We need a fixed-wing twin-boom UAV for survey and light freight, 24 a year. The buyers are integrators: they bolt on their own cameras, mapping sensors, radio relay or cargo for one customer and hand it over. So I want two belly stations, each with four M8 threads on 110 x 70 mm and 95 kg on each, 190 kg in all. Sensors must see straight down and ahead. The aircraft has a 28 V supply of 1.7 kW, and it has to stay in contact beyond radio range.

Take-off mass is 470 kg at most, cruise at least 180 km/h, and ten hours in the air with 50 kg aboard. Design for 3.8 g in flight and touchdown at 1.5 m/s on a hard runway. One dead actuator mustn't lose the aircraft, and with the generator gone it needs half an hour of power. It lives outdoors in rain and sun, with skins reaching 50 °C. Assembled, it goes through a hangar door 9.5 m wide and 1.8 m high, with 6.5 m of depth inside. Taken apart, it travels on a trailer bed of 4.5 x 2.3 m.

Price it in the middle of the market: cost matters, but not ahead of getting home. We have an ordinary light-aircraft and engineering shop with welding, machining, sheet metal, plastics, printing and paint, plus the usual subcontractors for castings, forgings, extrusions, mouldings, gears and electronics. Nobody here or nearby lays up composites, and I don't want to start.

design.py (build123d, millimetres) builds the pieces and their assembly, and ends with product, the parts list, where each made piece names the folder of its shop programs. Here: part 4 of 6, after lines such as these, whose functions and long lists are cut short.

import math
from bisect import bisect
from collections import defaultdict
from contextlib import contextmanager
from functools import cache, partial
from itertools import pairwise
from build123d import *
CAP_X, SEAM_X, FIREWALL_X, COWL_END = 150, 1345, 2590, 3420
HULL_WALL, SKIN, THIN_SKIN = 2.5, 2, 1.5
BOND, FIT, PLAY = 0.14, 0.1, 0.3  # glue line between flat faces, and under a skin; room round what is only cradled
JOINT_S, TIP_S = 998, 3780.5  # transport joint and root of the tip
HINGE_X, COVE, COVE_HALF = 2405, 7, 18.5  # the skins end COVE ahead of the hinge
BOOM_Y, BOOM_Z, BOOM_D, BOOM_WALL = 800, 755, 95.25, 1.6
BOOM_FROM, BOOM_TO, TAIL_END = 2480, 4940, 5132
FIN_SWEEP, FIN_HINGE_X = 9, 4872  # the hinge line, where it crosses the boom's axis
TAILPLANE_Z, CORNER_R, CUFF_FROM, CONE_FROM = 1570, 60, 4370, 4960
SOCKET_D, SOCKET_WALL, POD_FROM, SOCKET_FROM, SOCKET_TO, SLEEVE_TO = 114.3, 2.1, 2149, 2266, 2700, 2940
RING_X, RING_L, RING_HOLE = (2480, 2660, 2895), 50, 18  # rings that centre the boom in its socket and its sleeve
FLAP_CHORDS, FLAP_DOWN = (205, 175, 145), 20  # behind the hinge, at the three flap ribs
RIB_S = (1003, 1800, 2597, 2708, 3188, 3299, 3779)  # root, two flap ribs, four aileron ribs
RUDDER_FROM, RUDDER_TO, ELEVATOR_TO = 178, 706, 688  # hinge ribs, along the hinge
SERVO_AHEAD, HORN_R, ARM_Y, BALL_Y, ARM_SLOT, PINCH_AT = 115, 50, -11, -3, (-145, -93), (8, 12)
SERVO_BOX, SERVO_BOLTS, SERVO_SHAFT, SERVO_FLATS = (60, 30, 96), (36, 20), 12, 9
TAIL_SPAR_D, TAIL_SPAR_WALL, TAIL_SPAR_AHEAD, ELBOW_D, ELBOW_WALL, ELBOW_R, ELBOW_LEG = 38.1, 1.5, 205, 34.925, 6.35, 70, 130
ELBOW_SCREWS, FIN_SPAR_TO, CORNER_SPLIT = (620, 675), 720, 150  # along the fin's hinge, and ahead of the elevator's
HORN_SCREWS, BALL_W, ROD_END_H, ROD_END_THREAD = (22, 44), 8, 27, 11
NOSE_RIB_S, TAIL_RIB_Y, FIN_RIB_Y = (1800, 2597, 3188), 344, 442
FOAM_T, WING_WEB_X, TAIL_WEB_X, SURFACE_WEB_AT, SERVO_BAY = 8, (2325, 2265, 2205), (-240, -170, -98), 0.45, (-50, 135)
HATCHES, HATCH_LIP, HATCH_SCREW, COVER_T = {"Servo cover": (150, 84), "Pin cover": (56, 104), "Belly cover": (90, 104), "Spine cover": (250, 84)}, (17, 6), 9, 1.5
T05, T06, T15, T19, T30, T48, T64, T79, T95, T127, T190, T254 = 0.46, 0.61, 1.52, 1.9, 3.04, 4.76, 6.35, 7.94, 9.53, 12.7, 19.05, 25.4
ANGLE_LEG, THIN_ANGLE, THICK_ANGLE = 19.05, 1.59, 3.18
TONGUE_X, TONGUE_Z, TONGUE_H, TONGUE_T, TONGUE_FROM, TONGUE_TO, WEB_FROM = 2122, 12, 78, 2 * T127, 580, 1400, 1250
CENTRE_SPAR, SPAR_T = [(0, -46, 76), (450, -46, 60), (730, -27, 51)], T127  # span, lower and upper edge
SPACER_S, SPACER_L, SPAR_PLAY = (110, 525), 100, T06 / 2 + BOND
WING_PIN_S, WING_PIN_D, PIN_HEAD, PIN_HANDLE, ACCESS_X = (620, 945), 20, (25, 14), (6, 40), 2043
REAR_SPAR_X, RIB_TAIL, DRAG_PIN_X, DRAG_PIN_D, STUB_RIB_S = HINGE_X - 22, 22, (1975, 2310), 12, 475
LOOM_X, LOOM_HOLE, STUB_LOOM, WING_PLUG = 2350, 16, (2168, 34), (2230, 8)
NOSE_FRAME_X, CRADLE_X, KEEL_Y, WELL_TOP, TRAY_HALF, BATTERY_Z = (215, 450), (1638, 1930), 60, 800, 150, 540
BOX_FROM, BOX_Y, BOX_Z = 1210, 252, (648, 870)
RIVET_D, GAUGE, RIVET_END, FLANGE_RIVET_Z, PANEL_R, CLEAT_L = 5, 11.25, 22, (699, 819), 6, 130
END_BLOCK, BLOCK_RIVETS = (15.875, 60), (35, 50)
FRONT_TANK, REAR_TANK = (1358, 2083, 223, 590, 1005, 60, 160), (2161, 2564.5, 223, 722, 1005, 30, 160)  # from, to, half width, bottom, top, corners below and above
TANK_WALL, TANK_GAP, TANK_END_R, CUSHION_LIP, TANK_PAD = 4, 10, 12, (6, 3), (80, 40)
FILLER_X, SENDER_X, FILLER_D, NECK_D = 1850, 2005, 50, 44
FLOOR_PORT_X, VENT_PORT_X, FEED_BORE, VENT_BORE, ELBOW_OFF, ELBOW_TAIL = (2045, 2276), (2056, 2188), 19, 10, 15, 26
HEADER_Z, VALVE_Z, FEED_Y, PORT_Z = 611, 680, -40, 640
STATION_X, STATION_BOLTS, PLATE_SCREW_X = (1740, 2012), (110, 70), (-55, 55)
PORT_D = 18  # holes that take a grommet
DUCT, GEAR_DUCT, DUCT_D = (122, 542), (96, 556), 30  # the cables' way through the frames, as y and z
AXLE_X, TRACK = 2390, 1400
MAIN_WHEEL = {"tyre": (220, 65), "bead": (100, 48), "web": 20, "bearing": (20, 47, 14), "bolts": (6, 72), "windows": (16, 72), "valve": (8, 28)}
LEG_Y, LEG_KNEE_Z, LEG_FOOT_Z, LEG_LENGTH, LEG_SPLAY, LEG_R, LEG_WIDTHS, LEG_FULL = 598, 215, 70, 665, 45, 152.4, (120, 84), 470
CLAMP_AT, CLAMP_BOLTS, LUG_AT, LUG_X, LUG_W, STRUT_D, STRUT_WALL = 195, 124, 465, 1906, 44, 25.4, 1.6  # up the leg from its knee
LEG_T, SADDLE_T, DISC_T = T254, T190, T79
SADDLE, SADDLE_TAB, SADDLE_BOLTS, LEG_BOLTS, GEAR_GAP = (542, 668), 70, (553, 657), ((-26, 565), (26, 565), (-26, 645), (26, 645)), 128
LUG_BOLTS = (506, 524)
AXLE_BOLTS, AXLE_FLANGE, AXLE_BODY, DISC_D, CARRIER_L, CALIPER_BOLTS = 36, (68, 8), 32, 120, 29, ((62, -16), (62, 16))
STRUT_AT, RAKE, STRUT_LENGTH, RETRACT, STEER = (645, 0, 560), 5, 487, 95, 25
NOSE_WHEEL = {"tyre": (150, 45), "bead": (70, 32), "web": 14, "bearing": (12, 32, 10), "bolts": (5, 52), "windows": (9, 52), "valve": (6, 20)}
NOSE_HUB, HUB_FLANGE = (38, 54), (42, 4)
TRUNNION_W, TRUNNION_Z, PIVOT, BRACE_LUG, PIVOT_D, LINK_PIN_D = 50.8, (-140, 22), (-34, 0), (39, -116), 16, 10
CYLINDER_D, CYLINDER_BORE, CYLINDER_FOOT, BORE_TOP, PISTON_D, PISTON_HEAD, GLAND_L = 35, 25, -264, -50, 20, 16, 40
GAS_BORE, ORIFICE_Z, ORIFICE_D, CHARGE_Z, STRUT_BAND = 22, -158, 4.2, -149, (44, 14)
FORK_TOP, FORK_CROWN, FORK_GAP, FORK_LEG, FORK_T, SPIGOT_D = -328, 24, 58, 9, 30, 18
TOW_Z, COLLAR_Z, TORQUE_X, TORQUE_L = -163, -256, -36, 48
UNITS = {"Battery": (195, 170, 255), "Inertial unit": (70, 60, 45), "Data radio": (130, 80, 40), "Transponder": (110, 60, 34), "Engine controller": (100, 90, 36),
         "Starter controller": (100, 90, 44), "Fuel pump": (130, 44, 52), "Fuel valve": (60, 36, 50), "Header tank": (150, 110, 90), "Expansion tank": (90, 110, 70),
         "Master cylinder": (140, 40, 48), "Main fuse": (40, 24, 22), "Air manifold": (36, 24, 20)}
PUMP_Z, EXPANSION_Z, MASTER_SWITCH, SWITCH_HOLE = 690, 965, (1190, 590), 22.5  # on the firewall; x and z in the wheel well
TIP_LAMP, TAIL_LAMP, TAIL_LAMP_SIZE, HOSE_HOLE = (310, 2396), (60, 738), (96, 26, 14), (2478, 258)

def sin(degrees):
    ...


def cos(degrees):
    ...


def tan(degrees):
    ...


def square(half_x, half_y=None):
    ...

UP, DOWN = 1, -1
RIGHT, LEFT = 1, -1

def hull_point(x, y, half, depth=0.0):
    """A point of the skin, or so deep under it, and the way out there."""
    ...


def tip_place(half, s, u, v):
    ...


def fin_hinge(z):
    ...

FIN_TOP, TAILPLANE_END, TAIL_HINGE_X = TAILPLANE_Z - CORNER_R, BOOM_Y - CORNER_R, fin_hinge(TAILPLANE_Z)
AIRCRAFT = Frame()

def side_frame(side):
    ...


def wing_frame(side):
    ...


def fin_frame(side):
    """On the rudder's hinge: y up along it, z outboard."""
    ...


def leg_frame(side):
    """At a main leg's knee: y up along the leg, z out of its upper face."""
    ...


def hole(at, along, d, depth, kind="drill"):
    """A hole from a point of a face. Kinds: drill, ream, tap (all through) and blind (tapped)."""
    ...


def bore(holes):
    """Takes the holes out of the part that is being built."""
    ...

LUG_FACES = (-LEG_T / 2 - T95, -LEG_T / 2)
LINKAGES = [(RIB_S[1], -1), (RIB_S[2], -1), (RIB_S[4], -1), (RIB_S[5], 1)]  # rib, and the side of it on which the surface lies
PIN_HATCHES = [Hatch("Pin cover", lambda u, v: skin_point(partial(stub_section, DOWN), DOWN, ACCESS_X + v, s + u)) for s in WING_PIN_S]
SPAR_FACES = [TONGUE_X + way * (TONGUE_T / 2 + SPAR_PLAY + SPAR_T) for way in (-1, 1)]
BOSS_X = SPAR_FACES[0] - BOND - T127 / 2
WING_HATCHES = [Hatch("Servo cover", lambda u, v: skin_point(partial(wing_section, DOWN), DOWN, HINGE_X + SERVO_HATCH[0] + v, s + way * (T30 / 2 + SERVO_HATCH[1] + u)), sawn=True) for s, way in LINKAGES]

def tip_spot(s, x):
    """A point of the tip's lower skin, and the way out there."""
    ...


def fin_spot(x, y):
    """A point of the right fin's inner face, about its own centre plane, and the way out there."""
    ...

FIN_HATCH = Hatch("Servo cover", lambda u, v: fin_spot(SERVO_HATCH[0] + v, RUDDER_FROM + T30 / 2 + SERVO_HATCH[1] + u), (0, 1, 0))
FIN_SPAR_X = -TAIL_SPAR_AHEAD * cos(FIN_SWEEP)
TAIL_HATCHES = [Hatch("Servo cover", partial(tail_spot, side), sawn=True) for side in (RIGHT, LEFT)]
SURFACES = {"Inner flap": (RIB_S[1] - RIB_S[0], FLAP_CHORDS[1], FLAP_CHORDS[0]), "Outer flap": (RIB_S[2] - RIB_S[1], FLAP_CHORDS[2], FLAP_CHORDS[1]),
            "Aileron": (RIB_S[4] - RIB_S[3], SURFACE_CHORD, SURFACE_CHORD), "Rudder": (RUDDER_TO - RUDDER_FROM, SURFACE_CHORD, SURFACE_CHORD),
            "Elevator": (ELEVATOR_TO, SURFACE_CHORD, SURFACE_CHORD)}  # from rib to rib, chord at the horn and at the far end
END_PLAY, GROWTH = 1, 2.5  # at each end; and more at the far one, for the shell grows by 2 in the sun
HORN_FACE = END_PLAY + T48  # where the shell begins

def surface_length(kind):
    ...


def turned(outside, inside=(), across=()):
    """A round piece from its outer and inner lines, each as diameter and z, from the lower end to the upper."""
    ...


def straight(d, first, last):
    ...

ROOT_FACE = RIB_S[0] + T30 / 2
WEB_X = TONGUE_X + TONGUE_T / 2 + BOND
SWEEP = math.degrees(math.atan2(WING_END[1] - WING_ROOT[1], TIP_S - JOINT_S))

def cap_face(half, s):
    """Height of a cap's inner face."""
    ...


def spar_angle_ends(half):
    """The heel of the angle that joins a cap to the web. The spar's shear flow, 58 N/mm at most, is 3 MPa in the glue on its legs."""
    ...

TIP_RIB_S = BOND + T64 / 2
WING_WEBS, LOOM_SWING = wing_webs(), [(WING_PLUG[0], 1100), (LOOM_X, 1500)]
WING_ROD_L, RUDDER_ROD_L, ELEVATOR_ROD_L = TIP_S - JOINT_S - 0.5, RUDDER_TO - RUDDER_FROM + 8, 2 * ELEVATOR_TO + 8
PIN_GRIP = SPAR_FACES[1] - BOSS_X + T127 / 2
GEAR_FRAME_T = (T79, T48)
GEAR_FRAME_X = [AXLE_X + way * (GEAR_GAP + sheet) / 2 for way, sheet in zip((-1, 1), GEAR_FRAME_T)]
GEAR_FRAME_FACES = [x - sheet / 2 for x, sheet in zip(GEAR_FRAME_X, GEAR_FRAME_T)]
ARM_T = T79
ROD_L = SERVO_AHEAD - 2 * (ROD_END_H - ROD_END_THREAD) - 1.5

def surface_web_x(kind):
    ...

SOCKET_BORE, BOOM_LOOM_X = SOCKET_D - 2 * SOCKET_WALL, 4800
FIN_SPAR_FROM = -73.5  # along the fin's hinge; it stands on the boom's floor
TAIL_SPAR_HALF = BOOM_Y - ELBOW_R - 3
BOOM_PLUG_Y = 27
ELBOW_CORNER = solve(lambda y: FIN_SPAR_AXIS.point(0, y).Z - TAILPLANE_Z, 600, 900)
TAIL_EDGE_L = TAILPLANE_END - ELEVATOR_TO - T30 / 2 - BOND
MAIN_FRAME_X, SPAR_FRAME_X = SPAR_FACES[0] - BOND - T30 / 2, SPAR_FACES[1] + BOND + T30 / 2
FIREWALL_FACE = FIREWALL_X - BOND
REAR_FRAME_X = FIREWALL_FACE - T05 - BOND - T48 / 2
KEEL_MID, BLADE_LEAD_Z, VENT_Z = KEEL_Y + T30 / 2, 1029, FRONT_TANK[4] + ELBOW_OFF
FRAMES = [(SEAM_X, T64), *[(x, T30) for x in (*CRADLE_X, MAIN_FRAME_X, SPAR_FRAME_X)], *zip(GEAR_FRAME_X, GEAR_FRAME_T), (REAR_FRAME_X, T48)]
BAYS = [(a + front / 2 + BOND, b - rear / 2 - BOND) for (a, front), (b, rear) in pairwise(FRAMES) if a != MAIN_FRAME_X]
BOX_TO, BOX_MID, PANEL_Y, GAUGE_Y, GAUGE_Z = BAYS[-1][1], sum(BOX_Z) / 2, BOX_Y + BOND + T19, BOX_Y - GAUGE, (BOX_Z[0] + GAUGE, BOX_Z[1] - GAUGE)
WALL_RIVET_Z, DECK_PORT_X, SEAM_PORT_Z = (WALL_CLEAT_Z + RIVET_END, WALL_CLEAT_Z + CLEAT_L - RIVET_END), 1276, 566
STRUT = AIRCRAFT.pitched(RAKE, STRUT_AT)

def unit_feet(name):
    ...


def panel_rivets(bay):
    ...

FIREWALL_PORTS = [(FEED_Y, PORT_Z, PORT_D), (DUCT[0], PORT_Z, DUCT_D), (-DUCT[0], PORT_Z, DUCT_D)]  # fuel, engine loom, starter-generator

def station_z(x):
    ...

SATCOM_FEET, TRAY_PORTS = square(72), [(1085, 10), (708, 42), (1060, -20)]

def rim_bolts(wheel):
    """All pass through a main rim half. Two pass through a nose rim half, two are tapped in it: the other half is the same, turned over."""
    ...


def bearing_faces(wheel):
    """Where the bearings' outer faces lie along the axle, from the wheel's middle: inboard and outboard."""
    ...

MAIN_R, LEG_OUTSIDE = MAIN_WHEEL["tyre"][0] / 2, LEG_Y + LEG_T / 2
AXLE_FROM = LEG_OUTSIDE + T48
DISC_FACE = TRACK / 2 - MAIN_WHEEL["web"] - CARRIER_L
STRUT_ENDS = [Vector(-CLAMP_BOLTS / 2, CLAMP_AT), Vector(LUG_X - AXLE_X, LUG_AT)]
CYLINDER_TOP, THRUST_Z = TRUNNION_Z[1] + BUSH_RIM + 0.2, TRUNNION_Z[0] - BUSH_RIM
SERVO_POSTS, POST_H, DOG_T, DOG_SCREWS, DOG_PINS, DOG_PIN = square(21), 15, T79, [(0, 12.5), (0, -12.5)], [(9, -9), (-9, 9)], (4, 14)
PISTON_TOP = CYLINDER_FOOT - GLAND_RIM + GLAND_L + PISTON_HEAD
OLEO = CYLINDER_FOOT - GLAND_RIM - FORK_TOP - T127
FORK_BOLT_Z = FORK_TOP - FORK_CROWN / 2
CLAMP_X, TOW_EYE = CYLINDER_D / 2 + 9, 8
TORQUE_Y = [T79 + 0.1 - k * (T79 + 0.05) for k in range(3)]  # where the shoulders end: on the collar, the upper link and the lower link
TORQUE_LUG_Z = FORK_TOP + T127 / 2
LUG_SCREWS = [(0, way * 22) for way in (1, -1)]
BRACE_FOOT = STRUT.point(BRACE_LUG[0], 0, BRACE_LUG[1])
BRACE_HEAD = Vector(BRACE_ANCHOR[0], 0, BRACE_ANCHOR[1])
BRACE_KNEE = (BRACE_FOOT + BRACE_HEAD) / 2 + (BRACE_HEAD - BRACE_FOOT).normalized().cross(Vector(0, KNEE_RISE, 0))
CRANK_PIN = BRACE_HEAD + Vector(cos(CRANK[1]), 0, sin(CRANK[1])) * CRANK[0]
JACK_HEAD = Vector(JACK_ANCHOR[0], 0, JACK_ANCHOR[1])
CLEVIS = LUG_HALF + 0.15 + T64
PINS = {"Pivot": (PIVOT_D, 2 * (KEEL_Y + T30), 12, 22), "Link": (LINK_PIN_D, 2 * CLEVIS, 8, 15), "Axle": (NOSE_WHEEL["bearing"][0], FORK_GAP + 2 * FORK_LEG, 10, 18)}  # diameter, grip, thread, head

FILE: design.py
FILLER_AT = hull_point(FILLER_X, 0, UP)[0]


def make_filler():
    depth = FILLER_AT.Z - FRONT_TANK[4] + 12
    return turned([(NECK_D - 2, -depth), (NECK_D, 2 - depth), (NECK_D, -10), (FILLER_D - 0.7, -10), (FILLER_D - 0.7, 0), (72, 0), (68, 2.5)], [(NECK_D - 4, -depth), (NECK_D - 4, -8), (0, -8), (0, 2.5)])


def make_filler_seal():
    """Squeezed by a seventh between the tank and the filler's neck."""
    d = FILLER_D + 0.5
    return turned([(d, -TANK_WALL - 3), (d + 1.6, -TANK_WALL), *straight(d, -TANK_WALL, 0), (d + 8, 0), (d + 8, 2)], straight(NECK_D - 0.5, -TANK_WALL - 3, 2))


def make_grommet(d, sheet):
    return turned([(d, -sheet - 2), (d + 1.8, -sheet), *straight(d, -sheet, 0), (d + 4, 0), (d + 4, 2)], straight(d - 6, -sheet - 2, 2))


def make_payload_socket():
    return turned([(20, -26), (20, 0), (32, 0), (30, 1.5)], [(0, -26), (0, -14), (15, -14), (15, 1.5)])


def make_tank_fitting(d, elbow):
    """Its flange is spin-welded to the tank's wall at z = 0. An elbow's hose tail points to +x."""
    with BuildPart() as fitting:
        add(turned([(d + 4.6, -TANK_WALL), (d + 4.6, 0), (d + 16, 0), (d + 16, 3), (d + 4, 3), (d + 4, ELBOW_OFF + (d / 2 + 2 if elbow else 7))]))
        if elbow:
            with BuildSketch(Plane.YZ):
                with Locations((0, ELBOW_OFF)):
                    Circle(d / 2 + 1.5)
            extrude(amount=ELBOW_TAIL)
            bore([hole((ELBOW_TAIL, 0, ELBOW_OFF), (-1, 0, 0), d - 1, ELBOW_TAIL)])
        bore([hole((0, 0, -TANK_WALL), (0, 0, 1), d, TANK_WALL + ELBOW_OFF + (d / 2 if elbow else 8))])
    return fitting.part


def make_sender():
    return turned([(12, FRONT_TANK[3] - FRONT_TANK[4] + 14), (12, -12), (NECK_D - 2, -12), (NECK_D, -10), (NECK_D, 2), (58, 2), (58, 12), (54, 14)])


def make_plug(d, sheet):
    return turned([(d, -sheet - 2), (d + 1.8, -sheet), *straight(d, -sheet, 0), (d + 4, 0), (d + 3, 1.5)], [(d - 6, -sheet - 2), (d - 6, -0.5), (0, -0.5), (0, 1.5)])

# ---------------------------------------------------------------- screws and nuts
def make_cap_screw(d, length):
    head = {3: 5.5, 4: 7, 5: 8.5, 6: 10, 8: 13, 10: 16}[d]
    with BuildPart() as screw:
        add(turned([(0.8 * d, -length), (d, 0.1 * d - length), (d, 0), (head, 0), (head, 0.9 * d), (head - 0.2 * d, d)]))
        with BuildSketch(Plane.XY.offset(d)):
            RegularPolygon({3: 2.5, 4: 3, 5: 4, 6: 5, 8: 6, 10: 8}[d] / 2, 6, major_radius=False)
        extrude(amount=-0.55 * d, mode=Mode.SUBTRACT)
    return screw.part


def make_button_screw(d, length, flange=0.0):
    head = {3: 5.7, 4: 7.6, 5: 9.5, 6: 10.5}[d]
    with BuildPart() as screw:
        add(turned([(0.8 * d, -length), (d, 0.1 * d - length), (d, 0), (flange or head, 0), (flange or head, 0.09 * d), (0.85 * head, 0.3 * d), (0.5 * head, 0.55 * d)]))
        with BuildSketch(Plane.XY.offset(0.55 * d)):
            RegularPolygon({3: 2, 4: 2.5, 5: 3, 6: 4}[d] / 2, 6, major_radius=False)
        extrude(amount=-0.33 * d, mode=Mode.SUBTRACT)
    return screw.part


def make_rivet(grip):
    head = [(RIVET_D, 0), (8.7, 0), (7.4, 1.7), (3.6, 3)]
    return turned([*[(d, -grip - z) for d, z in head[::-1]], *head])


def make_shoulder_screw():
    with BuildPart() as screw:
        add(turned([(5, -17.5), (6, -17), (6, -8.04), (7.97, -8.04), (7.97, 0), (13, 0), (13, 5), (12, 5.5)]))
        with BuildSketch(Plane.XY.offset(5.5)):
            RegularPolygon(2, 6, major_radius=False)
        extrude(amount=-3.3, mode=Mode.SUBTRACT)
    return screw.part


def make_nut_plate():
    with BuildPart() as nut:
        with BuildSketch():
            SlotOverall(25, 11)
        extrude(amount=1)
        Cylinder(3.5, 5.5, align=(Align.CENTER, Align.CENTER, Align.MIN))
        bore([hole((0, 0, 0), (0, 0, 1), 4, 6)])
    return nut.part


def make_set_screw(d, length):
    with BuildPart() as screw:
        add(turned([(0.77 * d, -length), (d, 0.12 * d - length), (d, 0)]))
        with BuildSketch():
            RegularPolygon(d / 4, 6, major_radius=False)
        extrude(amount=-d / 2, mode=Mode.SUBTRACT)
    return screw.part


def make_jam_nut():
    with BuildPart() as nut:
        with BuildSketch():
            RegularPolygon(4, 6, major_radius=False)
            Circle(2.5, mode=Mode.SUBTRACT)
        extrude(amount=2.5)
    return nut.part


def make_lock_nut(d):
    flats, hexagon, height = {5: (8, 4.7, 6.2), 8: (13, 6.8, 9.2), 10: (16, 8.4, 11.4), 12: (18, 10.8, 14.4), 16: (24, 14.8, 19.6)}[d]
    with BuildPart() as nut:
        with BuildSketch():
            RegularPolygon(flats / 2, 6, major_radius=False)
        extrude(amount=hexagon)
        Cylinder(0.47 * flats, height, align=(Align.CENTER, Align.CENTER, Align.MIN))
        bore([hole((0, 0, 0), (0, 0, 1), d, height + 1)])
    return nut.part


# ---------------------------------------------------------------- putting it together, in the order of assembly
PLACES, BODIES, ORDER = defaultdict(list), defaultdict(list, airframe=[]), [[]]
JOINS, JOINTS, LOOPS, DRIVES, STOPS, CABLES, WHEELS = ([] for _ in range(7))
HAND, HALF = {RIGHT: "Right", LEFT: "Left"}, {UP: "upper", DOWN: "lower"}
AFT, AHEAD, ABOVE, BELOW = Vector(1, 0, 0), Vector(-1, 0, 0), Vector(0, 0, 1), Vector(0, 0, -1)


def xyz(vector):
    return [round(v, 4) for v in vector]


def put(piece, place, body="airframe", **joins):
    """Places a copy, and joins it to copies that are there."""
    PLACES[piece].append(place)
    copy = f"{piece}-{len(PLACES[piece])}"
    BODIES[body].append(copy)
    JOINS.extend([copy, other, kind] for kind, others in joins.items() for other in others)
    return copy


def bring(copies, *moves):
    """A step of assembly. The moves lead from the copies' place outward."""
    way = {"path": [xyz(move) for move in moves]} if len(moves) > 1 else {"from": xyz(moves[0].normalized()), "travel": round(moves[0].length)} if moves else {}
    ORDER[-1].append({"put": copies, **way})
    return copies


def fit(piece, place, *moves, body="airframe", **joins):
    return bring([put(piece, place, body, **joins)], *moves)[0]


def fasten(piece, frame, spots, out, body="airframe", **joins):
    """Screws or nuts that come from one side."""
    length = int(piece.rsplit("x", 1)[1]) if "screw" in piece else 20
    return bring([put(piece, frame.axial(spot, out), body, **joins) for spot in spots], frame.way(*out).normalized() * (length + 2))


def rivet(spots, out, *layers):
    """Solid rivets, from the first layer's outer face through all the layers and the glue between them."""
    grip = sum(layers) + BOND * (len(layers) - 1)
    bring([put(f"Rivet {RIVET_D}x{grip:.2f}", AIRCRAFT.axial(spot, out)) for spot in spots], Vector(out) * (grip + 4))


@contextmanager
def aside(name, *moves):
    """What is put within is built on the bench, and brought in as one."""
    ORDER.append([])
    yield
    group = {"group": name, "steps": ORDER.pop()}
    ORDER[-1].append(group)
    bring(["@" + name], *moves)


def joint(name, on, at, axis, kind="hinge", **more):
    JOINTS.append({"name": name, "type": kind, "on": on, "moves": name, "at": xyz(at), "axis": xyz(axis), **more})


def loop(a, b, at, axis):
    LOOPS.append({"between": [a, b], "at": xyz(at), "axis": xyz(axis)})


def seat(spot, u, v, radii):
    """Where a flat base rests on a curved skin, and the way out there."""
    point, out = spot(u, v)
    return point + out * (FIT + max((spot(u + r * cos(a), v + r * sin(a))[0] - point).dot(out) for r in radii for a in range(0, 360, 45))), out


def on_hull(x, y, half, radius):
    return seat(partial(hull_point, half=half), x, y, (0, radius))


def fit_on_skin(piece, frame, at, out, skin_copy):
    """Antennas and lamps are screwed down through a gasket"""
    return fit(piece, frame.axial(at, out), frame.way(*out) * 20, glue=[skin_copy])


def fit_skin(piece, place, move, frame, hatches, wall=SKIN, nuts=(), **joins):
    """A skin, with the nut plates that are bonded into it beforehand."""
    nuts = [*nuts, *[(*screw, hatch.across) for hatch in hatches for screw in hatch.screws]]
    if not nuts:
        return fit(piece, place, move, **joins)
    with aside(piece.lower(), move):
        copy = fit(piece, place, **joins)
        bring([put("Nut plate", frame.axial(at - out * (wall + FIT), -out, along), glue=[copy]) for at, out, along in nuts], move.normalized() * -10)
    return copy


def close_hatch(hatch, frame, piece=None):
    fit(piece or hatch.cover, frame.flat(hatch.at + hatch.out * COVER_T / 2, hatch.along, hatch.across), frame.way(*hatch.out) * 40)
    for at, out in hatch.screws:
        fasten("Button screw M4x10", frame, [at + out * ((hatch.at - at).dot(hatch.out) + COVER_T + 4 * out.cross(hatch.out).length)], out)


def line_holes(frame, out, sheet, holes):
    """A grommet in each hole: the plate, the hole's middle in it, and its diameter."""
    bring([put(f"Grommet {d}x{sheet:.0f}", frame.axial(Vector(at) + Vector(out) * sheet / 2, out), snap=[copy]) for copy, at, d in holes], frame.way(*out) * 10)


SERVO = {"rated": 20, "peak": 32, "speed": 90}


def fit_servo(frame, turned_frame, parent, body):
    """The frames stand on its mounting face with z into the case; the second turns with its shaft."""
    return bring([put("Servo case", frame.axial(), parent), put("Servo output", turned_frame.axial(), body)], frame.z * 18)


class Linkage:
    """A control surface with its servo, arm, pushrod and horn: a parallelogram."""

    def __init__(self, name, kind, frame, travel, angle=0):
        self.name, self.kind, self.frame, self.travel = name, kind, frame, [end - angle for end in travel]
        self.arm, self.surface = frame.pitched(angle, (-SERVO_AHEAD, 0, 0)), frame.pitched(angle)
        self.lead_end = [frame.point(x, SERVO_BOX[2] - 16, 0) for x in (LOOM_X - HINGE_X, SERVO_BOX[0] / 2 + 8 - SERVO_AHEAD)]

    def fit_servo(self):
        face, body = self.frame.within((-SERVO_AHEAD, 0, 0), y=(0, 0, 1), z=(0, 1, 0)), self.name + " servo"
        self.servo = fit_servo(face, self.arm.within(y=(0, 0, 1), z=(0, 1, 0)), "airframe", body)
        fasten("Button screw M4x10", face, [(u, v, -T30) for u, v in square(SERVO_BOLTS[0] / 2, SERVO_BOLTS[1] / 2)], (0, 0, -1))
        fit("Servo arm", self.arm.flat((0, ARM_Y, 0)), self.arm.y * -10, body=body, clamp=self.servo[1:])
        fasten("Flanged screw M6x12", self.arm, [(0, ARM_Y - ARM_T / 2, 0)], (0, -1, 0), body)
        fasten("Cap screw M4x16", self.arm, [(PINCH_AT[0], ARM_Y, PINCH_AT[1])], (1, 0, 0), body)

    def fit_surface(self):
        s, body, length, (_, near, far) = self.surface, self.name, surface_length(self.kind), SURFACES[self.kind]

        def shell(half):
            mirrored = near != far and s.x.cross(s.y).dot(s.z) * half < 0
            return f"{self.kind} {'counter ' if mirrored else ''}shell", s.axial((0, HORN_FACE + length / 2, 0), (0, 0, half))

        with aside(body, self.frame.x * 60):
            lower = fit(*shell(DOWN), body=body)
            ribs = bring([put(f"Surface rib {chord}", s.flat((0, HORN_FACE + y, 0)), body, glue=[lower]) for chord, y in ((near, T64 / 2), (far, length - T64 / 2))], s.z * 30)
            spar = fit(f"{self.kind.split()[-1].title()} spar", s.axial((-FIT, HORN_FACE + T64 + BOND, 0), (0, 1, 0)), s.z * 30, body=body, glue=[lower, ribs[0]])
            web = fit(f"{self.kind} web", s.flat((surface_web_x(self.kind), HORN_FACE, 0), (0, 1, 0)), s.z * 30, body=body, glue=[lower, *ribs])
            fit(*shell(UP), s.z * 30, body=body, glue=[lower, *ribs, spar, web])
            horn = fit("Horn", s.flat((0, END_PLAY + T48 / 2, 0)), s.y * -10, body=body)
            for seats, y, way in zip(([ribs[0], horn], ribs[1:]), (END_PLAY, HORN_FACE + length), (-1, 1)):
                fit("Hinge bush", s.axial((0, y, 0), (0, way, 0)), s.y * way * 12, body=body, press=seats)
            fasten("Button screw M4x12", s, [(x, END_PLAY, 0) for x in HORN_SCREWS], (0, -1, 0), body)

    def fit_pushrod(self):
        name, rod, axis = self.name, self.name + " pushrod", self.frame.z.cross(self.frame.x)
        ends = [(frame.point(0, BALL_Y, -HORN_R), frame, body, way) for frame, body, way in ((self.arm, name + " servo", 1), (self.surface, name, -1))]
        with aside(rod, self.frame.z * -40):
            fit("Pushrod", AIRCRAFT.axial((ends[0][0] + ends[1][0] - self.frame.x * ROD_L) / 2, self.frame.x), body=rod)
            for at, _, body, way in ends:
                place = AIRCRAFT.axial(at, self.frame.x * -way, self.frame.z)
                fit("Jam nut", AIRCRAFT.axial(at + self.frame.x * way * ROD_END_H, self.frame.x * way, self.frame.z), self.frame.x * -way * 16, body=rod)
                bring([put("Rod end", place, rod), put("Rod end ball", place, body)], self.frame.x * -way * 14)
        for _, frame, body, way in ends:
            fasten(f"Cap screw M5x{25 if way > 0 else 20}", frame, [(0, BALL_Y + way * BALL_W / 2, -HORN_R)], (0, way, 0), body)
            fasten("Lock nut M5", frame, [(0, ARM_Y - ARM_T / 2 if way > 0 else HORN_FACE, -HORN_R)], (0, -way, 0), body)
        joint(name, "airframe", self.frame.origin, axis, range=self.travel)
        joint(name + " servo", "airframe", self.arm.origin, axis)
        joint(rod, name + " servo", ends[0][0], axis)
        loop(rod, name, ends[1][0], axis)
        DRIVES.append({"joint": name, "by": self.servo, **SERVO})


def cable(d, *corners, finish="black rubber"):
    """Straight runs with a bend at each corner. A corner is a point of the airframe, or a body and a point."""
    bodies, points = zip(*[(c[0], Vector(c[1])) if isinstance(tuple(c)[0], str) else ("airframe", Vector(c)) for c in corners])
    ways = [(b - a).normalized() for a, b in pairwise(points)]
    through = [[bodies[0], xyz(points[0]), xyz(ways[0])]]
    for k in range(1, len(points) - 1):
        reach = min(max(5 * d * tan(ways[k - 1].get_angle(ways[k]) / 2), d), *[(points[k] - points[j]).length * (0.9 if j in (0, len(points) - 1) else 0.48) for j in (k - 1, k + 1)])
        through += [[bodies[k], xyz(points[k] - ways[k - 1] * reach), xyz(ways[k - 1])], [bodies[k], xyz(points[k] + ways[k] * reach), xyz(ways[k])]]
    CABLES.append({"d": d, "finish": finish, "through": [*through, [bodies[-1], xyz(points[-1]), xyz(ways[-1])]]})


def in_duct(x, side, off, turn):
    """A cable's place in the frames' grommets: so far off their middle, and turned so far upward from inboard."""
    y, z = DUCT if x < HEADER_TANK.origin.X - 100 else GEAR_DUCT
    return Vector(x, side * (y - off * cos(turn)), z + off * sin(turn))


def ducted(side, off, turn, stations=(1220, 2190, 2280)):
    return [in_duct(x, side, off, turn) for x in stations]


def angle_place(heel, end, leg, other_leg):
    """Where an angle lies whose heel runs from one point to another, and whether its x leg is the first of the two."""
    way = (end - heel).normalized()
    first = leg.cross(other_leg).dot(way) > 0
    return AIRCRAFT.axial(heel, way, leg if first else other_leg), first


def fit_tail_webs(name, frame, former, at, servo_way, sweep_angle=0):
    """On both sides of a former."""
    numbers = [(way, k + 1 + (k == 2 and way == servo_way), x) for way in (1, -1) for k, x in enumerate(TAIL_WEB_X)]
    return bring([put(f"{name} web {number}", frame.flat((x * cos(sweep_angle), at + way * (T19 / 2 + BOND), 0), (0, way, 0)), glue=[former]) for way, number, x in numbers], frame.z * 60)


def line_ribs(frame, x, ribs):
    line_holes(frame, (0, 1, 0), T30, [(rib, (x, y, 0), PORT_D) for rib, y in ribs])


def lead(aside_by, *corners):
    """One lead of a loom. It runs beside the loom's middle, and ends in its socket."""
    cable(4, *[corner + aside_by for corner in corners[:-1]], corners[-1])


def elevator_linkage(side):
    return Linkage(f"{HAND[side].lower()} elevator", "Elevator", AIRCRAFT.within((TAIL_HINGE_X, side * (ELEVATOR_TO - T30 / 2), TAILPLANE_Z), y=(0, -side, 0)), (-25, 15))


def build_wing(side):
    w, hand = wing_frame(side), HAND[side]
    kinds = [("inner flap", "Inner flap"), ("outer flap", "Outer flap"), ("inner aileron", "Aileron"), ("outer aileron", "Aileron")]
    linkages = {s: Linkage(f"{hand.lower()} {name}", kind, w.within((HINGE_X, s + way * T30 / 2, 0), y=(0, way, 0)), *(((-20, 15),) if kind == "Aileron" else ((0, 30), FLAP_DOWN)))
                for (name, kind), (s, way) in zip(kinds, LINKAGES)}
    with aside(f"{hand.lower()} wing", w.y * 450):
        tongue = [fit("Spar tongue", w.flat((TONGUE_X - TONGUE_T / 4, 0, 0), (0, 1, 0)))]
        tongue.append(fit("Spar tongue", w.flat((TONGUE_X + TONGUE_T / 4, 0, 0), (0, 1, 0)), AFT * 30, glue=tongue))
        web = fit(f"{hand} spar web", w.axial((WEB_X, 0, 0), (1, 0, 0), (0, 1, 0)), AFT * 30, glue=tongue[1:])
        caps = {half: fit("Spar cap", w.flat((0, 0, cap_face(half, 0) + half * T64 / 2), y=(0, 1, cap_face(half, 1) - cap_face(half, 0))), w.z * half * 20, glue=[*tongue, web]) for half in (UP, DOWN)}
        angles = bring([put("Spar angle", angle_place(*[w.point(*end) for end in spar_angle_ends(half)], w.way(-cos(SWEEP), sin(SWEEP), 0), w.z * -half)[0], glue=[web, caps[half]]) for half in caps], AHEAD * 50)
        root = fit("Root rib", w.flat((0, ROOT_FACE - T64 / 2, 0)), w.y * -440, glue=tongue)
        bring([put("Drag pin", w.axial((x, ROOT_FACE, 0), (0, -1, 0)), press=[root]) for x in DRAG_PIN_X], w.y * -20)
        fit("Connector", w.axial((WING_PLUG[0], ROOT_FACE - T64, WING_PLUG[1]), (0, -1, 0)), w.y * -12)
        ribs = bring([put(f"Wing rib {k + 1}", w.flat((0, s, 0)), glue=[web]) for k, s in enumerate(RIB_S[1:-1])], AFT * 60)
        line_ribs(w, LOOM_X, zip(ribs, RIB_S[1:]))
        noses = bring([put(f"Nose rib {k + 1}", w.flat((0, s, 0)), glue=[web, *angles]) for k, s in enumerate(NOSE_RIB_S)], AHEAD * 60)
        end = fit("End rib", w.flat((0, RIB_S[-1], 0)), w.y * 20, glue=[web])
        for linkage in linkages.values():
            linkage.fit_servo()
        rear = fit("Rear spar", w.flat((REAR_SPAR_X, 0, 0), (0, 1, 0)), AFT * 50, glue=[root, *ribs, end])
        lower = fit_skin(f"{hand} lower wing skin", w.axial(), w.z * -100, w, WING_HATCHES, glue=[root, *ribs, *noses, end, rear, caps[DOWN]])
        webs = bring([put(f"Wing web {k + 1}", w.flat((*a, 0), Vector(*b) - Vector(*a)), glue=[lower]) for k, (a, b) in enumerate(WING_WEBS)], w.z * 100)
        fit(f"{hand} upper wing skin", w.axial(), w.z * 100, glue=[root, *ribs, *noses, end, rear, caps[UP], *webs, lower])
        bring([put("Fixed edge", w.flat((HINGE_X, (RIB_S[k] + RIB_S[k + 1]) / 2, 0)), glue=[rear, *ribs[k - 1:k + 1]]) for k in (2, 4)], AFT * 40)
        for linkage in linkages.values():
            linkage.fit_surface()
        fit("Wing hinge rod", w.axial((HINGE_X, JOINT_S + 0.2, 0), (0, 1, 0)), w.y * -(WING_ROD_L + 10))  # shut in by the stub, until the wing is taken off
        for hatch, linkage in zip(WING_HATCHES, linkages.values()):
            close_hatch(hatch, w)
            linkage.fit_pushrod()
        with aside(f"{hand.lower()} tip", w.y * 30):
            lower = fit(f"{hand} lower tip skin", w.axial())
            rib = fit("Tip rib", w.flat((0, TIP_S + TIP_RIB_S, 0)), w.z * 40, glue=[lower, end])
            fit(f"{hand} upper tip skin", w.axial(), w.z * 60, glue=[lower, rib])
            lamp = seat(tip_spot, *TIP_LAMP, (0, 15))
            fit_on_skin("Green lamp" if side == RIGHT else "Red lamp", w, *lamp, lower)
    for hatch, boss in zip(PIN_HATCHES, (w.within((BOSS_X, s, TONGUE_Z)) for s in WING_PIN_S)):
        with aside(f"wing pin {len(PLACES['Wing pin']) + 1}", AHEAD * (PIN_GRIP + 6), w.z * -120):
            pin = fit("Wing pin", boss.axial((-T127 / 2, 0, 0), (-1, 0, 0), (0, 0, -1)))
            fit("Pin handle", boss.axial((-(T127 + PIN_HEAD[1]) / 2, 0, PIN_HEAD[0] / 2), (0, 0, -1)), w.z * -30, press=[pin])
        fasten("Cap screw M6x12", boss, [(0, 0, -20)], (0, 0, -1))
        close_hatch(hatch, w, "Ported cover" if hatch is PIN_HATCHES[1] else None)
    loom = [w.point(*p) for p in ((WING_PLUG[0], JOINT_S + 9.2, WING_PLUG[1]), (*LOOM_SWING[0], WING_PLUG[1]), (*LOOM_SWING[1], 0))]
    to_lamp = [w.point(*p) for p in (*[tip_place(UP, s, LOOM_X, 0) for s in (95, 190, 260)], lamp[0] - lamp[1] * 15, lamp[0] - lamp[1] * 5)]
    for turn, end in zip((180, 108, 252, 36, 324), [*(linkage.lead_end for linkage in linkages.values()), to_lamp]):
        lead(w.way(cos(turn), 0, sin(turn)) * 3.6, *loom, *end)


def build_boom(side):
    f, hand, axis = fin_frame(side), HAND[side], side_frame(side).within((0, BOOM_Y, BOOM_Z))
    along = lambda x: axis.axial((x, 0, 0), (1, 0, 0), (0, 0, 1))
    linkage = Linkage(f"{hand.lower()} rudder", "Rudder", f.within((0, RUDDER_FROM + T30 / 2, 0)), (-25, 25))
    with aside(f"{hand.lower()} boom", AFT * 260):
        boom = fit("Boom", along(BOOM_FROM))
        rings = [fit("Boom ring", along(x), AHEAD * (x - BOOM_FROM + 60), glue=[boom]) for x in RING_X[::-1]]
        fit("Boom sleeve", along(SOCKET_TO + 1), AFT * 2300, glue=rings[:2])
        fit("Boom plug", axis.flat((BOOM_FROM + T64 / 2, 0, 0), (0, 0, 1), (0, 1, 0)), AHEAD * 15, glue=[boom])
        fit("Connector", axis.axial((BOOM_FROM, BOOM_PLUG_Y, 0), (-1, 0, 0)), AHEAD * 12)
        foot = fit("Spar foot", axis.axial((FIN_HINGE_X - TAIL_SPAR_AHEAD, 0, 0)), AFT * 320, glue=[boom])
        spar = fit("Fin spar", f.axial((FIN_SPAR_X, FIN_SPAR_FROM, 0), (0, 1, 0), (0, 0, -1)), f.y * 110, glue=[boom, foot])
        ribs = [fit(piece, f.flat((0, y, 0)), f.y * (FIN_SPAR_TO + 10 - y), glue=[spar]) for piece, y in (("Fin rib", RUDDER_FROM), ("Fin former", FIN_RIB_Y), ("Fin rib", RUDDER_TO))]
        line_ribs(f, LOOM_X - HINGE_X, zip(ribs[::2], (RUDDER_FROM, RUDDER_TO)))
        linkage.fit_servo()
        rear = fit("Fin rear spar", f.flat((REAR_SPAR_X - HINGE_X, 0, 0), (0, 1, 0)), f.x * 50, glue=ribs)
        webs = fit_tail_webs("Fin", f, ribs[1], FIN_RIB_Y, -1, FIN_SWEEP)
        skins, inner_face_frame = [], side_frame(side).within((0, BOOM_Y, 0))
        for name, way, hatches in (("inner", -1, [FIN_HATCH]), ("outer", 1, [])):
            skins.append(fit_skin(f"{hand} {name} fin skin", Pos(0, side * BOOM_Y, 0), f.z * way * 80, inner_face_frame, hatches, glue=[boom, *ribs, rear, *webs, *skins]))
        linkage.fit_surface()
        fit("Rudder hinge rod", f.axial((0, RUDDER_FROM - 4, 0), (0, 1, 0)), f.y * 620, glue=ribs[::2])  # retaining compound, which lets go when warmed
        close_hatch(FIN_HATCH, inner_face_frame)
        linkage.fit_pushrod()
        fit_on_skin("White lamp", inner_face_frame.within(y=(0, -1, 0)), *seat(fin_spot, *TAIL_LAMP, (0, 15)), skins[1])
    fasten("Cap screw M8x130", axis, [(x + RING_HOLE, 0, SOCKET_D / 2) for x in RING_X[:2]], (0, 0, 1))
    fasten("Lock nut M8", axis, [(x + RING_HOLE, 0, -SOCKET_D / 2) for x in RING_X[:2]], (0, 0, -1))
    x, pitch = LOOM_X - HINGE_X, side_frame(side).way(2.6, 2.6, -2.6)
    loom = [*[axis.point(*p) for p in ((BOOM_FROM + 9, BOOM_PLUG_Y, 0), (BOOM_LOOM_X - 95, BOOM_PLUG_Y, 0), (BOOM_LOOM_X, 0, -10), (BOOM_LOOM_X, 0, 80))], f.point(x, 135, 0)]
    over_corner = [Vector(fin_hinge(z) + x, side * (TAILPLANE_END + CORNER_R * cos(a)), z) for a in (20, 70) for z in [FIN_TOP + CORNER_R * sin(a)]]
    lead(-pitch, *loom, *linkage.lead_end)
    lead(pitch * 0, *loom, f.point(x, RUDDER_TO + 25, 0), *over_corner, Vector(TAIL_HINGE_X + x, side * (TAILPLANE_END - 10), TAILPLANE_Z), *elevator_linkage(side).lead_end)
    lead(pitch, *loom, f.point(x, TAIL_LAMP[1], 0), f.point(TAIL_LAMP[0] - 30, TAIL_LAMP[1], -2), f.point(*TAIL_LAMP, 5))


def build_tailplane():
    t = AIRCRAFT.within((TAIL_HINGE_X, 0, TAILPLANE_Z))
    linkages = [elevator_linkage(side) for side in (RIGHT, LEFT)]
    with aside("tailplane", fin_frame(RIGHT).y * 170):
        spar = fit("Tailplane spar", t.axial((-TAIL_SPAR_AHEAD, -TAIL_SPAR_HALF, 0), (0, 1, 0)))
        stations = [("Tailplane rib", 0), *[(piece, side * y) for piece, y in (("Tailplane former", TAIL_RIB_Y), ("Tailplane rib", ELEVATOR_TO)) for side in (RIGHT, LEFT)]]
        ribs = [fit(piece, t.flat((0, y, 0)), t.y * math.copysign(TAIL_SPAR_HALF + 10 - abs(y), y), glue=[spar]) for piece, y in stations]
        line_ribs(t, LOOM_X - HINGE_X, zip(ribs[3:], (ELEVATOR_TO, -ELEVATOR_TO)))
        for linkage in linkages:
            linkage.fit_servo()
        rear = fit("Tailplane rear spar", t.flat((REAR_SPAR_X - HINGE_X, 0, 0), (0, 1, 0)), AFT * 50, glue=ribs)
        skins, webs = [], [web for former, side in zip(ribs[1:], (RIGHT, LEFT)) for web in fit_tail_webs("Tailplane", t, former, side * TAIL_RIB_Y, side)]
        for half in (DOWN, UP):
            skins.append(fit_skin(f"{HALF[half].title()} tailplane skin", Location(), ABOVE * half * 80, AIRCRAFT, TAIL_HATCHES if half == DOWN else [], glue=[*ribs, rear, *webs, *skins]))
        for linkage in linkages:
            linkage.fit_surface()
        fit("Elevator hinge rod", t.axial((0, -ELEVATOR_ROD_L / 2, 0), (0, 1, 0)), t.y * 1450, glue=ribs[3:])  # retaining compound
        for side, linkage, hatch in zip((RIGHT, LEFT), linkages, TAIL_HATCHES):
            close_hatch(hatch, AIRCRAFT)
            linkage.fit_pushrod()
            edge = fit("Tail edge", t.flat((0, side * (TAILPLANE_END - TAIL_EDGE_L / 2), 0)), t.y * side * 60, glue=[rear])
            fit("Elbow", fin_frame(side).axial((FIN_SPAR_X, ELBOW_CORNER, 0), (0, 1, 0), (0, 0, -1)), t.y * side * 150, glue=[spar])
            front = fit(f"{HAND[side]} front corner", Location(), AHEAD * 200, glue=skins)
            fit(f"{HAND[side]} rear corner", Location(), AFT * 300, glue=[front, edge, *skins])
    for side in (RIGHT, LEFT):
        fasten("Cap screw M6x8", fin_frame(side), [(FIN_SPAR_X, y, -TAIL_SPAR_D / 2) for y in ELBOW_SCREWS], (0, 0, -1))


def build_wheel(wheel, size, frame, body, axle_body):
    """The frame stands in the wheel's middle, with z along the axle. The inner rings stay with the axle."""
    wide, faces, rims = wheel["bearing"][2], bearing_faces(wheel), []
    tyre = fit(f"{size} tyre", frame.axial(), body=body)
    hub = [fit("Nose hub", frame.axial(), frame.z * 60, body=body)] if wheel is NOSE_WHEEL else []
    for way, x in ((1, (1, 0, 0)), (-1, (0, frame.z.cross(frame.x).dot(frame.y), 0))):  # the halves nip the beads, and the tube blows them home
        rims.append(fit(f"{size} rim", frame.axial(z=(0, 0, way), x=x), frame.z * way * 40, body=body, press=[tyre, *hub]))
    seats = hub * 2 or [fit("Disc carrier", frame.axial((0, 0, faces[0])), frame.z * -30, body=body), rims[0]]
    fit(f"{size} bearing spacer", frame.axial((0, 0, faces[0] + wide)), frame.z * 70, body=axle_body)
    for way, face, seat_copy in zip((-1, 1), faces, seats):
        place = frame.axial((0, 0, face - way * wide), (0, 0, way))
        bring([put(f"{size} bearing outer ring", place, body, press=[seat_copy]), put(f"{size} bearing inner ring", place, axle_body)], frame.z * way * 25)
    joint(body, axle_body, frame.origin, Vector(0, 1, 0))
    WHEELS.append([body, tyre])


def build_main_gear(side):
    leg, body = leg_frame(side), f"{HAND[side].lower()} wheel"
    hub = side_frame(side).within((AXLE_X, 0, MAIN_R), y=(0, 0, 1), z=(0, 1, 0))
    fit("Main leg", side_frame(side).axial((AXLE_X, LEG_OUTSIDE, LEG_FOOT_Z), (0, -1, 0), (0, 0, 1)), leg.y * -220)
    bring([put("Cap screw M10x45", leg.axial((x, s, -LEG_T / 2), (0, 0, -1))) for x, s in LEG_BOLTS], leg.z * -260)  # straight in, through the belly's hatch and its key holes
    fit("Strut lug", leg.flat((LUG_X - AXLE_X, 0, sum(LUG_FACES) / 2), y=(0, 1, 0)), leg.y * -70)
    fasten("Cap screw M5x16", leg, [(CRADLE_X[1] + T30 / 2 - AXLE_X, s, sum(LUG_FACES) / 2) for s in LUG_BOLTS], (1, 0, 0))
    for way in (1, -1):
        fit("Clamp pad", leg.flat((0, CLAMP_AT, way * (LEG_T + T95) / 2), y=(0, 1, 0)), leg.z * way * 20)
    under, (foot, head) = LUG_FACES[0] - 2 * STRUT_WALL, STRUT_ENDS
    fit("Drag strut", leg.axial((foot.X, foot.Y, under + STRUT_WALL), head - foot, (0, 0, 1)), leg.z * -30)
    for piece, x, s, low, high in (("Cap screw M8x60", foot.X, foot.Y, under, -LUG_FACES[0]), ("Cap screw M8x60", -foot.X, foot.Y, LUG_FACES[0], -LUG_FACES[0]), ("Cap screw M8x25", head.X, head.Y, under, LUG_FACES[1])):
        fasten(piece, leg, [(x, s, low)], (0, 0, -1))
        fasten("Lock nut M8", leg, [(x, s, high)], (0, 0, 1))
    fit("Caliper plate", hub.flat((0, 0, LEG_OUTSIDE + T48 / 2), y=(0, 1, 0)), hub.z * 20)
    fit("Main axle", hub.axial((0, 0, AXLE_FROM), (0, 0, -1)), hub.z * 20)
    fasten("Cap screw M8x30", hub, [(x, y, AXLE_FROM + AXLE_FLANGE[1]) for x, y in square(AXLE_BOLTS / 2)], (0, 0, 1))
    with aside(body, hub.z * 120):
        build_wheel(MAIN_WHEEL, "Main", hub.within((0, 0, TRACK / 2)), body, "airframe")
        fit("Brake disc", hub.axial((0, 0, DISC_FACE - DISC_T / 2)), hub.z * -20, body=body)
        fasten("Cap screw M6x75", hub, [(x, y, TRACK / 2 + MAIN_WHEEL["web"]) for x, y in rim_bolts(MAIN_WHEEL)], (0, 0, 1), body)
    fasten("Lock nut M16", hub, [(0, 0, TRACK / 2 + MAIN_WHEEL["web"])], (0, 0, 1))
    fit("Brake caliper", hub.axial((0, 0, AXLE_FROM)), AFT * 70)
    fasten("Cap screw M8x16", hub, [(x, y, LEG_OUTSIDE) for x, y in CALIPER_BOLTS], (0, 0, -1))
    at, out = hull_point(HOSE_HOLE[0], side * HOSE_HOLE[1], DOWN)
    cylinder = socket_of("Master cylinder", side == LEFT) + Vector(UNITS["Master cylinder"][0] / 2, 0, -32)
    cable(5, cylinder, cylinder + AFT * 24, (700, side * 185, 815), (780, side * 185, 620), *ducted(side, 9.5, 92), in_duct(HOSE_HOLE[0] + 12, side, 9.5, 92), at - out * 30, at + out * 30,
          leg.point(88, 400, 10), leg.point(88, 170, 0), leg.point(56, 60, 0), *[hub.point(CALIPER_BOLTS[0][0], z, 630) for z in (70, 29)])  # brake hose


def pin_across(size, at, body="airframe"):
    frame, half, thread = AIRCRAFT.within(at), PINS[size][1] / 2, PINS[size][2]
    fit(f"{size} pin", frame.axial((0, half, 0), (0, 1, 0)), frame.y * (2 * half + thread + 7), body=body)
    fasten(f"Lock nut M{thread}", frame, [(0, -half, 0)], (0, -1, 0), body)


def hang_in_well(at, spacer, width, way=BELOW):
    bring([put(spacer, AIRCRAFT.within(at).axial((0, side * (width / 2 + 0.2), 0), (0, side, 0))) for side in (RIGHT, LEFT)], way * 240)
    pin_across("Pivot", at)


def build_retraction():
    n, across, pivot = STRUT, Vector(0, 1, 0), STRUT.point(PIVOT[0], 0, PIVOT[1])
    with aside("trunnion", BELOW * 120):
        trunnion = fit("Trunnion", n.flat(), body="nose leg")
        for z, way in zip(TRUNNION_Z, (-1, 1)):
            fit("Strut bush", n.axial((0, 0, z), (0, 0, way)), n.z * way * 30, body="nose leg", press=[trunnion])
    hang_in_well(pivot, "Trunnion spacer", TRUNNION_W)
    fit("Upper brace", AIRCRAFT.flat(BRACE_HEAD), BELOW * 200, body="upper brace")
    hang_in_well(BRACE_HEAD, "Anchor spacer", T190)
    bring([put("Lower brace", AIRCRAFT.flat(BRACE_FOOT + across * side * (CLEVIS - T64 / 2), (BRACE_KNEE - BRACE_FOOT).normalized(), across.cross(BRACE_KNEE - BRACE_FOOT)), "lower brace") for side in (RIGHT, LEFT)], BELOW * 150)
    pin_across("Link", BRACE_FOOT, "lower brace")
    pin_across("Link", BRACE_KNEE, "lower brace")
    line = (CRANK_PIN - JACK_HEAD).normalized()
    jack = bring([put("Jack body", AIRCRAFT.axial(JACK_HEAD, line, (0, 0, 1)), "jack"), put("Jack rod", AIRCRAFT.axial(CRANK_PIN, -line, (0, 0, 1)), "jack rod")], ABOVE * 200)
    hang_in_well(JACK_HEAD, "Anchor spacer", T190, ABOVE)
    pin_across("Link", CRANK_PIN, "jack rod")
    joint("nose leg", "airframe", pivot, -across, range=[0, RETRACT])
    joint("upper brace", "airframe", BRACE_HEAD, across)
    joint("lower brace", "upper brace", BRACE_KNEE, across)
    joint("jack", "airframe", JACK_HEAD, across)
    joint("jack rod", "jack", CRANK_PIN, line, "slide")
    loop("lower brace", "nose leg", BRACE_FOOT, across)
    loop("jack rod", "upper brace", CRANK_PIN, across)
    DRIVES.append({"joint": "nose leg", "by": jack, "rated": 60, "peak": 100, "speed": 10, "brake": True})

def build_nose_strut():
    n, across = STRUT, Vector(0, 1, 0)
    hub = n.within((0, 0, -STRUT_LENGTH), y=(0, 0, 1), z=(0, 1, 0))
    knee = n.point(TORQUE_X - math.sqrt(TORQUE_L ** 2 - (COLLAR_Z - TORQUE_LUG_Z) ** 2 / 4), 0, (COLLAR_Z + TORQUE_LUG_Z) / 2)
    pins = [n.point(TORQUE_X, 0, COLLAR_Z), knee, n.point(TORQUE_X, 0, TORQUE_LUG_Z)]
    with aside("nose strut", n.z * -200):
        cylinder = fit("Strut cylinder", n.axial(), body="steering")
        for piece, z in (("Tow collar", TOW_Z), ("Link collar", COLLAR_Z)):
            fit(piece, n.axial((0, 0, z)), n.z * (CYLINDER_FOOT - z - 15), body="steering", clamp=[cylinder])
            fasten("Cap screw M5x20", n, [(CLAMP_X, 10, z)], (0, 1, 0), "steering")
        fit("Orifice plate", n.axial((0, 0, ORIFICE_Z)), n.z * -120, body="steering", press=[cylinder])
        fit("Charge valve", n.axial((0, STRUT_BAND[0] / 2, CHARGE_Z), (0, 1, 0)), n.y * 12, body="steering")
        bring([put("Dog pin", n.axial((x, y, CYLINDER_TOP - DOG_PIN[1] / 2)), "steering", press=[cylinder]) for x, y in DOG_PINS], n.z * 12)
        with aside("piston", n.z * -70):
            piston = fit("Strut piston", n.axial(), body="oleo")
            fit("Piston ring", n.axial((0, 0, PISTON_TOP - 7.85)), n.z * 15, body="oleo", snap=[piston])
            gland = fit("Gland", n.axial((0, 0, CYLINDER_FOOT)), n.z * -130, body="steering")
        with aside("fork", n.z * -45):
            fit("Fork", n.flat((0, 0, -STRUT_LENGTH), (0, 1, 0)), body="oleo")
            lug = fit("Torque lug", n.axial((0, 0, TORQUE_LUG_Z)), n.z * 20, body="oleo")
            fasten("Cap screw M5x25", n, [(x, y, FORK_TOP + T127) for x, y in LUG_SCREWS], (0, 0, 1), "oleo")
        fasten("Button screw M5x40", n, [(FORK_T / 2, 0, FORK_BOLT_Z)], (1, 0, 0), "oleo")
        fasten("Lock nut M5", n, [(-FORK_T / 2, 0, FORK_BOLT_Z)], (-1, 0, 0), "oleo")
        for k, body in enumerate(("upper torque link", "lower torque link", "oleo")):
            if k < 2:
                fit("Torque link", AIRCRAFT.flat(pins[k] + across * (TORQUE_Y[k] - 0.05 - T79 / 2), pins[k + 1] - pins[k], across.cross(pins[k + 1] - pins[k])), n.x * -40, body=body)
            fit("Shoulder screw", AIRCRAFT.axial(pins[k] + across * (TORQUE_Y[k] - T79 - 0.1), -across), across * -20, body=("steering", "upper torque link", "lower torque link")[k])
        with aside("nose wheel", n.z * -110):
            build_wheel(NOSE_WHEEL, "Nose", hub, "nose wheel", "oleo")
            for way, spots in ((1, rim_bolts(NOSE_WHEEL)[:2]), (-1, rim_bolts(NOSE_WHEEL)[2:])):
                fasten("Cap screw M5x25", hub, [(x, y, way * NOSE_WHEEL["web"]) for x, y in spots], (0, 0, way), "nose wheel")
                fit("Axle spacer", hub.axial((0, 0, way * NOSE_HUB[1] / 2), (0, 0, way)), hub.z * way * 20, body="oleo")
        pin_across("Axle", hub.origin, "oleo")
    fit("Steering dog", n.axial((0, 0, CYLINDER_TOP + DOG_T / 2)), n.z * 30, body="steering")
    fasten("Cap screw M4x16", n, [(x, y, CYLINDER_TOP + DOG_T) for x, y in DOG_SCREWS], (0, 0, 1), "steering")
    bring([put("Servo post", n.axial((x, y, TRUNNION_Z[1])), "nose leg") for x, y in SERVO_POSTS], n.z * 30)
    top = TRUNNION_Z[1] + POST_H + T30
    face = n.within((0, 0, top), (0, 1, 0), (-1, 0, 0))
    with aside("steering servo", n.z * 30):
        fit("Servo plate", n.axial((0, 0, top - T30 / 2)), body="nose leg")
        servo = fit_servo(face, n.within((0, 0, top)), "nose leg", "steering")
        fasten("Button screw M4x10", face, [(u, v, -T30) for u, v in square(SERVO_BOLTS[0] / 2, SERVO_BOLTS[1] / 2)], (0, 0, -1), "nose leg")
    fasten("Cap screw M4x25", n, [(x, y, top) for x, y in SERVO_POSTS], (0, 0, 1), "nose leg")
    fit("Set screw M5x16", n.axial((SERVO_FLATS / 2 + 16, 0, CYLINDER_TOP + DOG_T / 2), (1, 0, 0)), n.x * 50, ABOVE * 300, body="steering")
    joint("steering", "nose leg", n.origin, n.z, range=[-STEER, STEER])
    joint("oleo", "steering", n.point(0, 0, CYLINDER_FOOT), n.z, "slide", range=[0, round(OLEO, 2)], holds_by="load")  # its gas holds it out
    joint("upper torque link", "steering", pins[0], across)
    joint("lower torque link", "upper torque link", knee, across)
    loop("lower torque link", "oleo", pins[2], across)
    STOPS.extend([{"joint": "oleo", "at": 0, "between": [piston, gland]}, {"joint": "oleo", "at": round(OLEO, 2), "between": [lug, gland]}])
    DRIVES.append({"joint": "steering", "by": servo, **SERVO})
    cable(4, ("nose leg", face.point(38, 0, 80)), ("nose leg", face.point(50, 0, 80)), ("nose leg", n.point(-20, 48, 30)), (640, 48, 640), (*TRAY_PORTS[1], 720),
          (*TRAY_PORTS[1], 885), *plugged("steering", 60)[::-1])


PUMP = AIRCRAFT.within((FIREWALL_FACE, 0, PUMP_Z), (0, 1, 0), (0, 0, 1), (1, 0, 0))
EXPANSION_TANK = AIRCRAFT.within((FIREWALL_FACE, 0, EXPANSION_Z), (0, 0, 1), (0, -1, 0), (1, 0, 0))
HEADER_TANK = AIRCRAFT.within((GEAR_FRAME_FACES[0], 0, HEADER_Z), (0, 0, 1), (0, 1, 0), (-1, 0, 0))
FUEL_VALVE = AIRCRAFT.within((GEAR_FRAME_FACES[1] + GEAR_FRAME_T[1], 0, VALVE_Z), (0, 1, 0), (0, 0, 1), (1, 0, 0))
SIDES = (RIGHT, LEFT)


def fit_unit(name, frame, travel=300):
    fit(name, frame.axial(), frame.z * travel)
    fasten("Button screw M5x10" if name == "Battery" else "Button screw M4x8", frame, [(u, v, 3) for u, v in unit_feet(name)], (0, 0, 1))


def across_hull(x):
    return AIRCRAFT.flat((x, 0, 0), (0, 1, 0))


def build_frames():
    """Gives the keels, the frames from front to rear, and the centre spar's plates."""
    keels = bring([put("Keel", AIRCRAFT.flat((0, side * KEEL_MID, 0))) for side in SIDES])
    cradles = [fit(piece, across_hull(x), BELOW * 90, glue=keels) for piece, x in zip(("Front cradle", "Cradle"), CRADLE_X)]
    main, behind = (fit(piece, across_hull(x), BELOW * 52, AFT * 510, glue=keels) for piece, x in (("Main frame", MAIN_FRAME_X), ("Spar frame", SPAR_FRAME_X)))
    with aside("gear frames", ABOVE * 60):
        gear = [fit("Front gear frame", across_hull(GEAR_FRAME_X[0]), glue=keels)]
        saddles = bring([put("Saddle", leg_frame(side).flat((0, 0, (LEG_T + SADDLE_T) / 2), y=(0, 1, 0)), glue=gear) for side in SIDES], AFT * 20)
        gear.append(fit("Rear gear frame", across_hull(GEAR_FRAME_X[1]), AFT * 20, glue=[*keels, *saddles]))
        for side in SIDES:
            for way, sheet in zip((-1, 1), GEAR_FRAME_T):
                fasten("Cap screw M10x25", leg_frame(side), [(way * (GEAR_GAP / 2 + sheet), s, (LEG_T + SADDLE_T) / 2) for s in SADDLE_BOLTS], (way, 0, 0))
        fit_unit("Header tank", HEADER_TANK, 20)
        fit_unit("Fuel valve", FUEL_VALVE, 20)
    seam = fit("Seam frame", across_hull(SEAM_X), AHEAD * 20, glue=keels)
    rear = fit("Rear frame", across_hull(REAR_FRAME_X), AFT * 20, glue=keels)
    with aside("centre spar", ABOVE * 400):  # bonded with gauge pins in its holes
        spars = [fit("Centre spar", across_hull(SPAR_FACES[0] + SPAR_T / 2), glue=[main])]
        spacers, spots = spars * 4, [(wing_frame(side), s) for side in SIDES for s in SPACER_S]
        for piece, way in (("Spar spacer", -1), ("Spar shim", 0), ("Spar spacer", 1)):
            spacers = bring([put(piece, w.flat((TONGUE_X + way * (T127 + T06) / 2, s, TONGUE_Z), (0, 1, 0)), glue=[under]) for (w, s), under in zip(spots, spacers)], AFT * 20)
        spars.append(fit("Centre spar", across_hull(SPAR_FACES[1] - SPAR_T / 2), AFT * 20, glue=[*spacers, behind]))
    bring([put("Payload plate", Pos(x, 0, station_z(x)), glue=keels) for x in STATION_X], ABOVE * 80)
    for side in SIDES:  # these hold the payload if the glue lets go
        fasten("Cap screw M5x16", AIRCRAFT, [(x + u, side * (KEEL_Y + T30), station_z(x)) for x in STATION_X for u in PLATE_SCREW_X], (0, side, 0))
    frames = [seam, *cradles, main, behind, *gear, rear]
    for copy, (x, sheet) in zip(frames, FRAMES[:-1]):
        y, z = GEAR_DUCT if copy in gear else DUCT
        line_holes(AIRCRAFT, (1, 0, 0), sheet, [(copy, (x, side * y, z), DUCT_D) for side in SIDES])
    line_holes(AIRCRAFT, (-1, 0, 0), T64, [(seam, (SEAM_X, 0, z), PORT_D) for z in (BLADE_LEAD_Z, SEAM_PORT_Z)])
    return keels, frames, spars


def build_box(frames):
    """Gives the lower and the upper longerons, and the last side panels."""
    fit("Firewall", across_hull(FIREWALL_FACE - T05 / 2), AFT * 20, glue=frames[-1:])
    longerons, last_panels = ([], []), []
    for side in SIDES:
        inboard, ends = Vector(0, -side, 0), [pair for pair, (x, _) in zip(pairwise(frames), FRAMES) if x != MAIN_FRAME_X]
        for level, z, way, gauge in zip(longerons, BOX_Z, (UP, DOWN), GAUGE_Z):
            place, upright_x = angle_place(Vector(BOX_FROM, side * BOX_Y, z), Vector(BOX_TO, side * BOX_Y, z), ABOVE * way, inboard)
            level.append(fit("Longeron" if upright_x else "Counter longeron", place, AHEAD * 1400))
            fit("End block", AIRCRAFT.axial((BOX_TO, side * GAUGE_Y, gauge), AHEAD, inboard), inboard * 20, glue=[level[-1], frames[-1]])
        for bay, (span, pair) in enumerate(zip(BAYS, ends)):
            panel = fit(f"Side panel {bay + 1}", AIRCRAFT.axial((sum(span) / 2, side * PANEL_Y, BOX_MID), inboard, AFT), inboard * -200, glue=[*pair, *[level[-1] for level in longerons]])
            for x in panel_rivets(bay):
                rivet([(x, side * PANEL_Y, z) for z in GAUGE_Z], -inboard, T19, THICK_ANGLE, *END_BLOCK[:x > BOX_TO - END_BLOCK[1]])
        last_panels.append(panel)
    for x, sheet in FRAMES:
        way, layers = -1 if x in (SEAM_X, SPAR_FRAME_X) else 1, [T19, sheet, *{SEAM_X: [], MAIN_FRAME_X: [], SPAR_FRAME_X: [], REAR_FRAME_X: [T05]}.get(x, [T19])]
        spots = [(x - way * (sheet / 2 + BOND + T19), side * GAUGE_Y, z) for z in FLANGE_RIVET_Z for side in SIDES]
        if x in (MAIN_FRAME_X, SPAR_FRAME_X):  # the lower pair goes into the spar
            for spot, side in zip(spots, SIDES):
                fit("Cap screw M5x16", AIRCRAFT.axial(spot, AHEAD * way), AHEAD * way * 18, Vector(0, -side * 100, 0), ABOVE * 400)
            spots = spots[2:]
        rivet(spots, AHEAD * way, *layers)
    bring([put(f"Fire grommet {d}", AIRCRAFT.axial((FIREWALL_FACE, y, z), AFT), snap=frames[-1:]) for y, z, d in FIREWALL_PORTS], AFT * 10)
    return longerons, last_panels
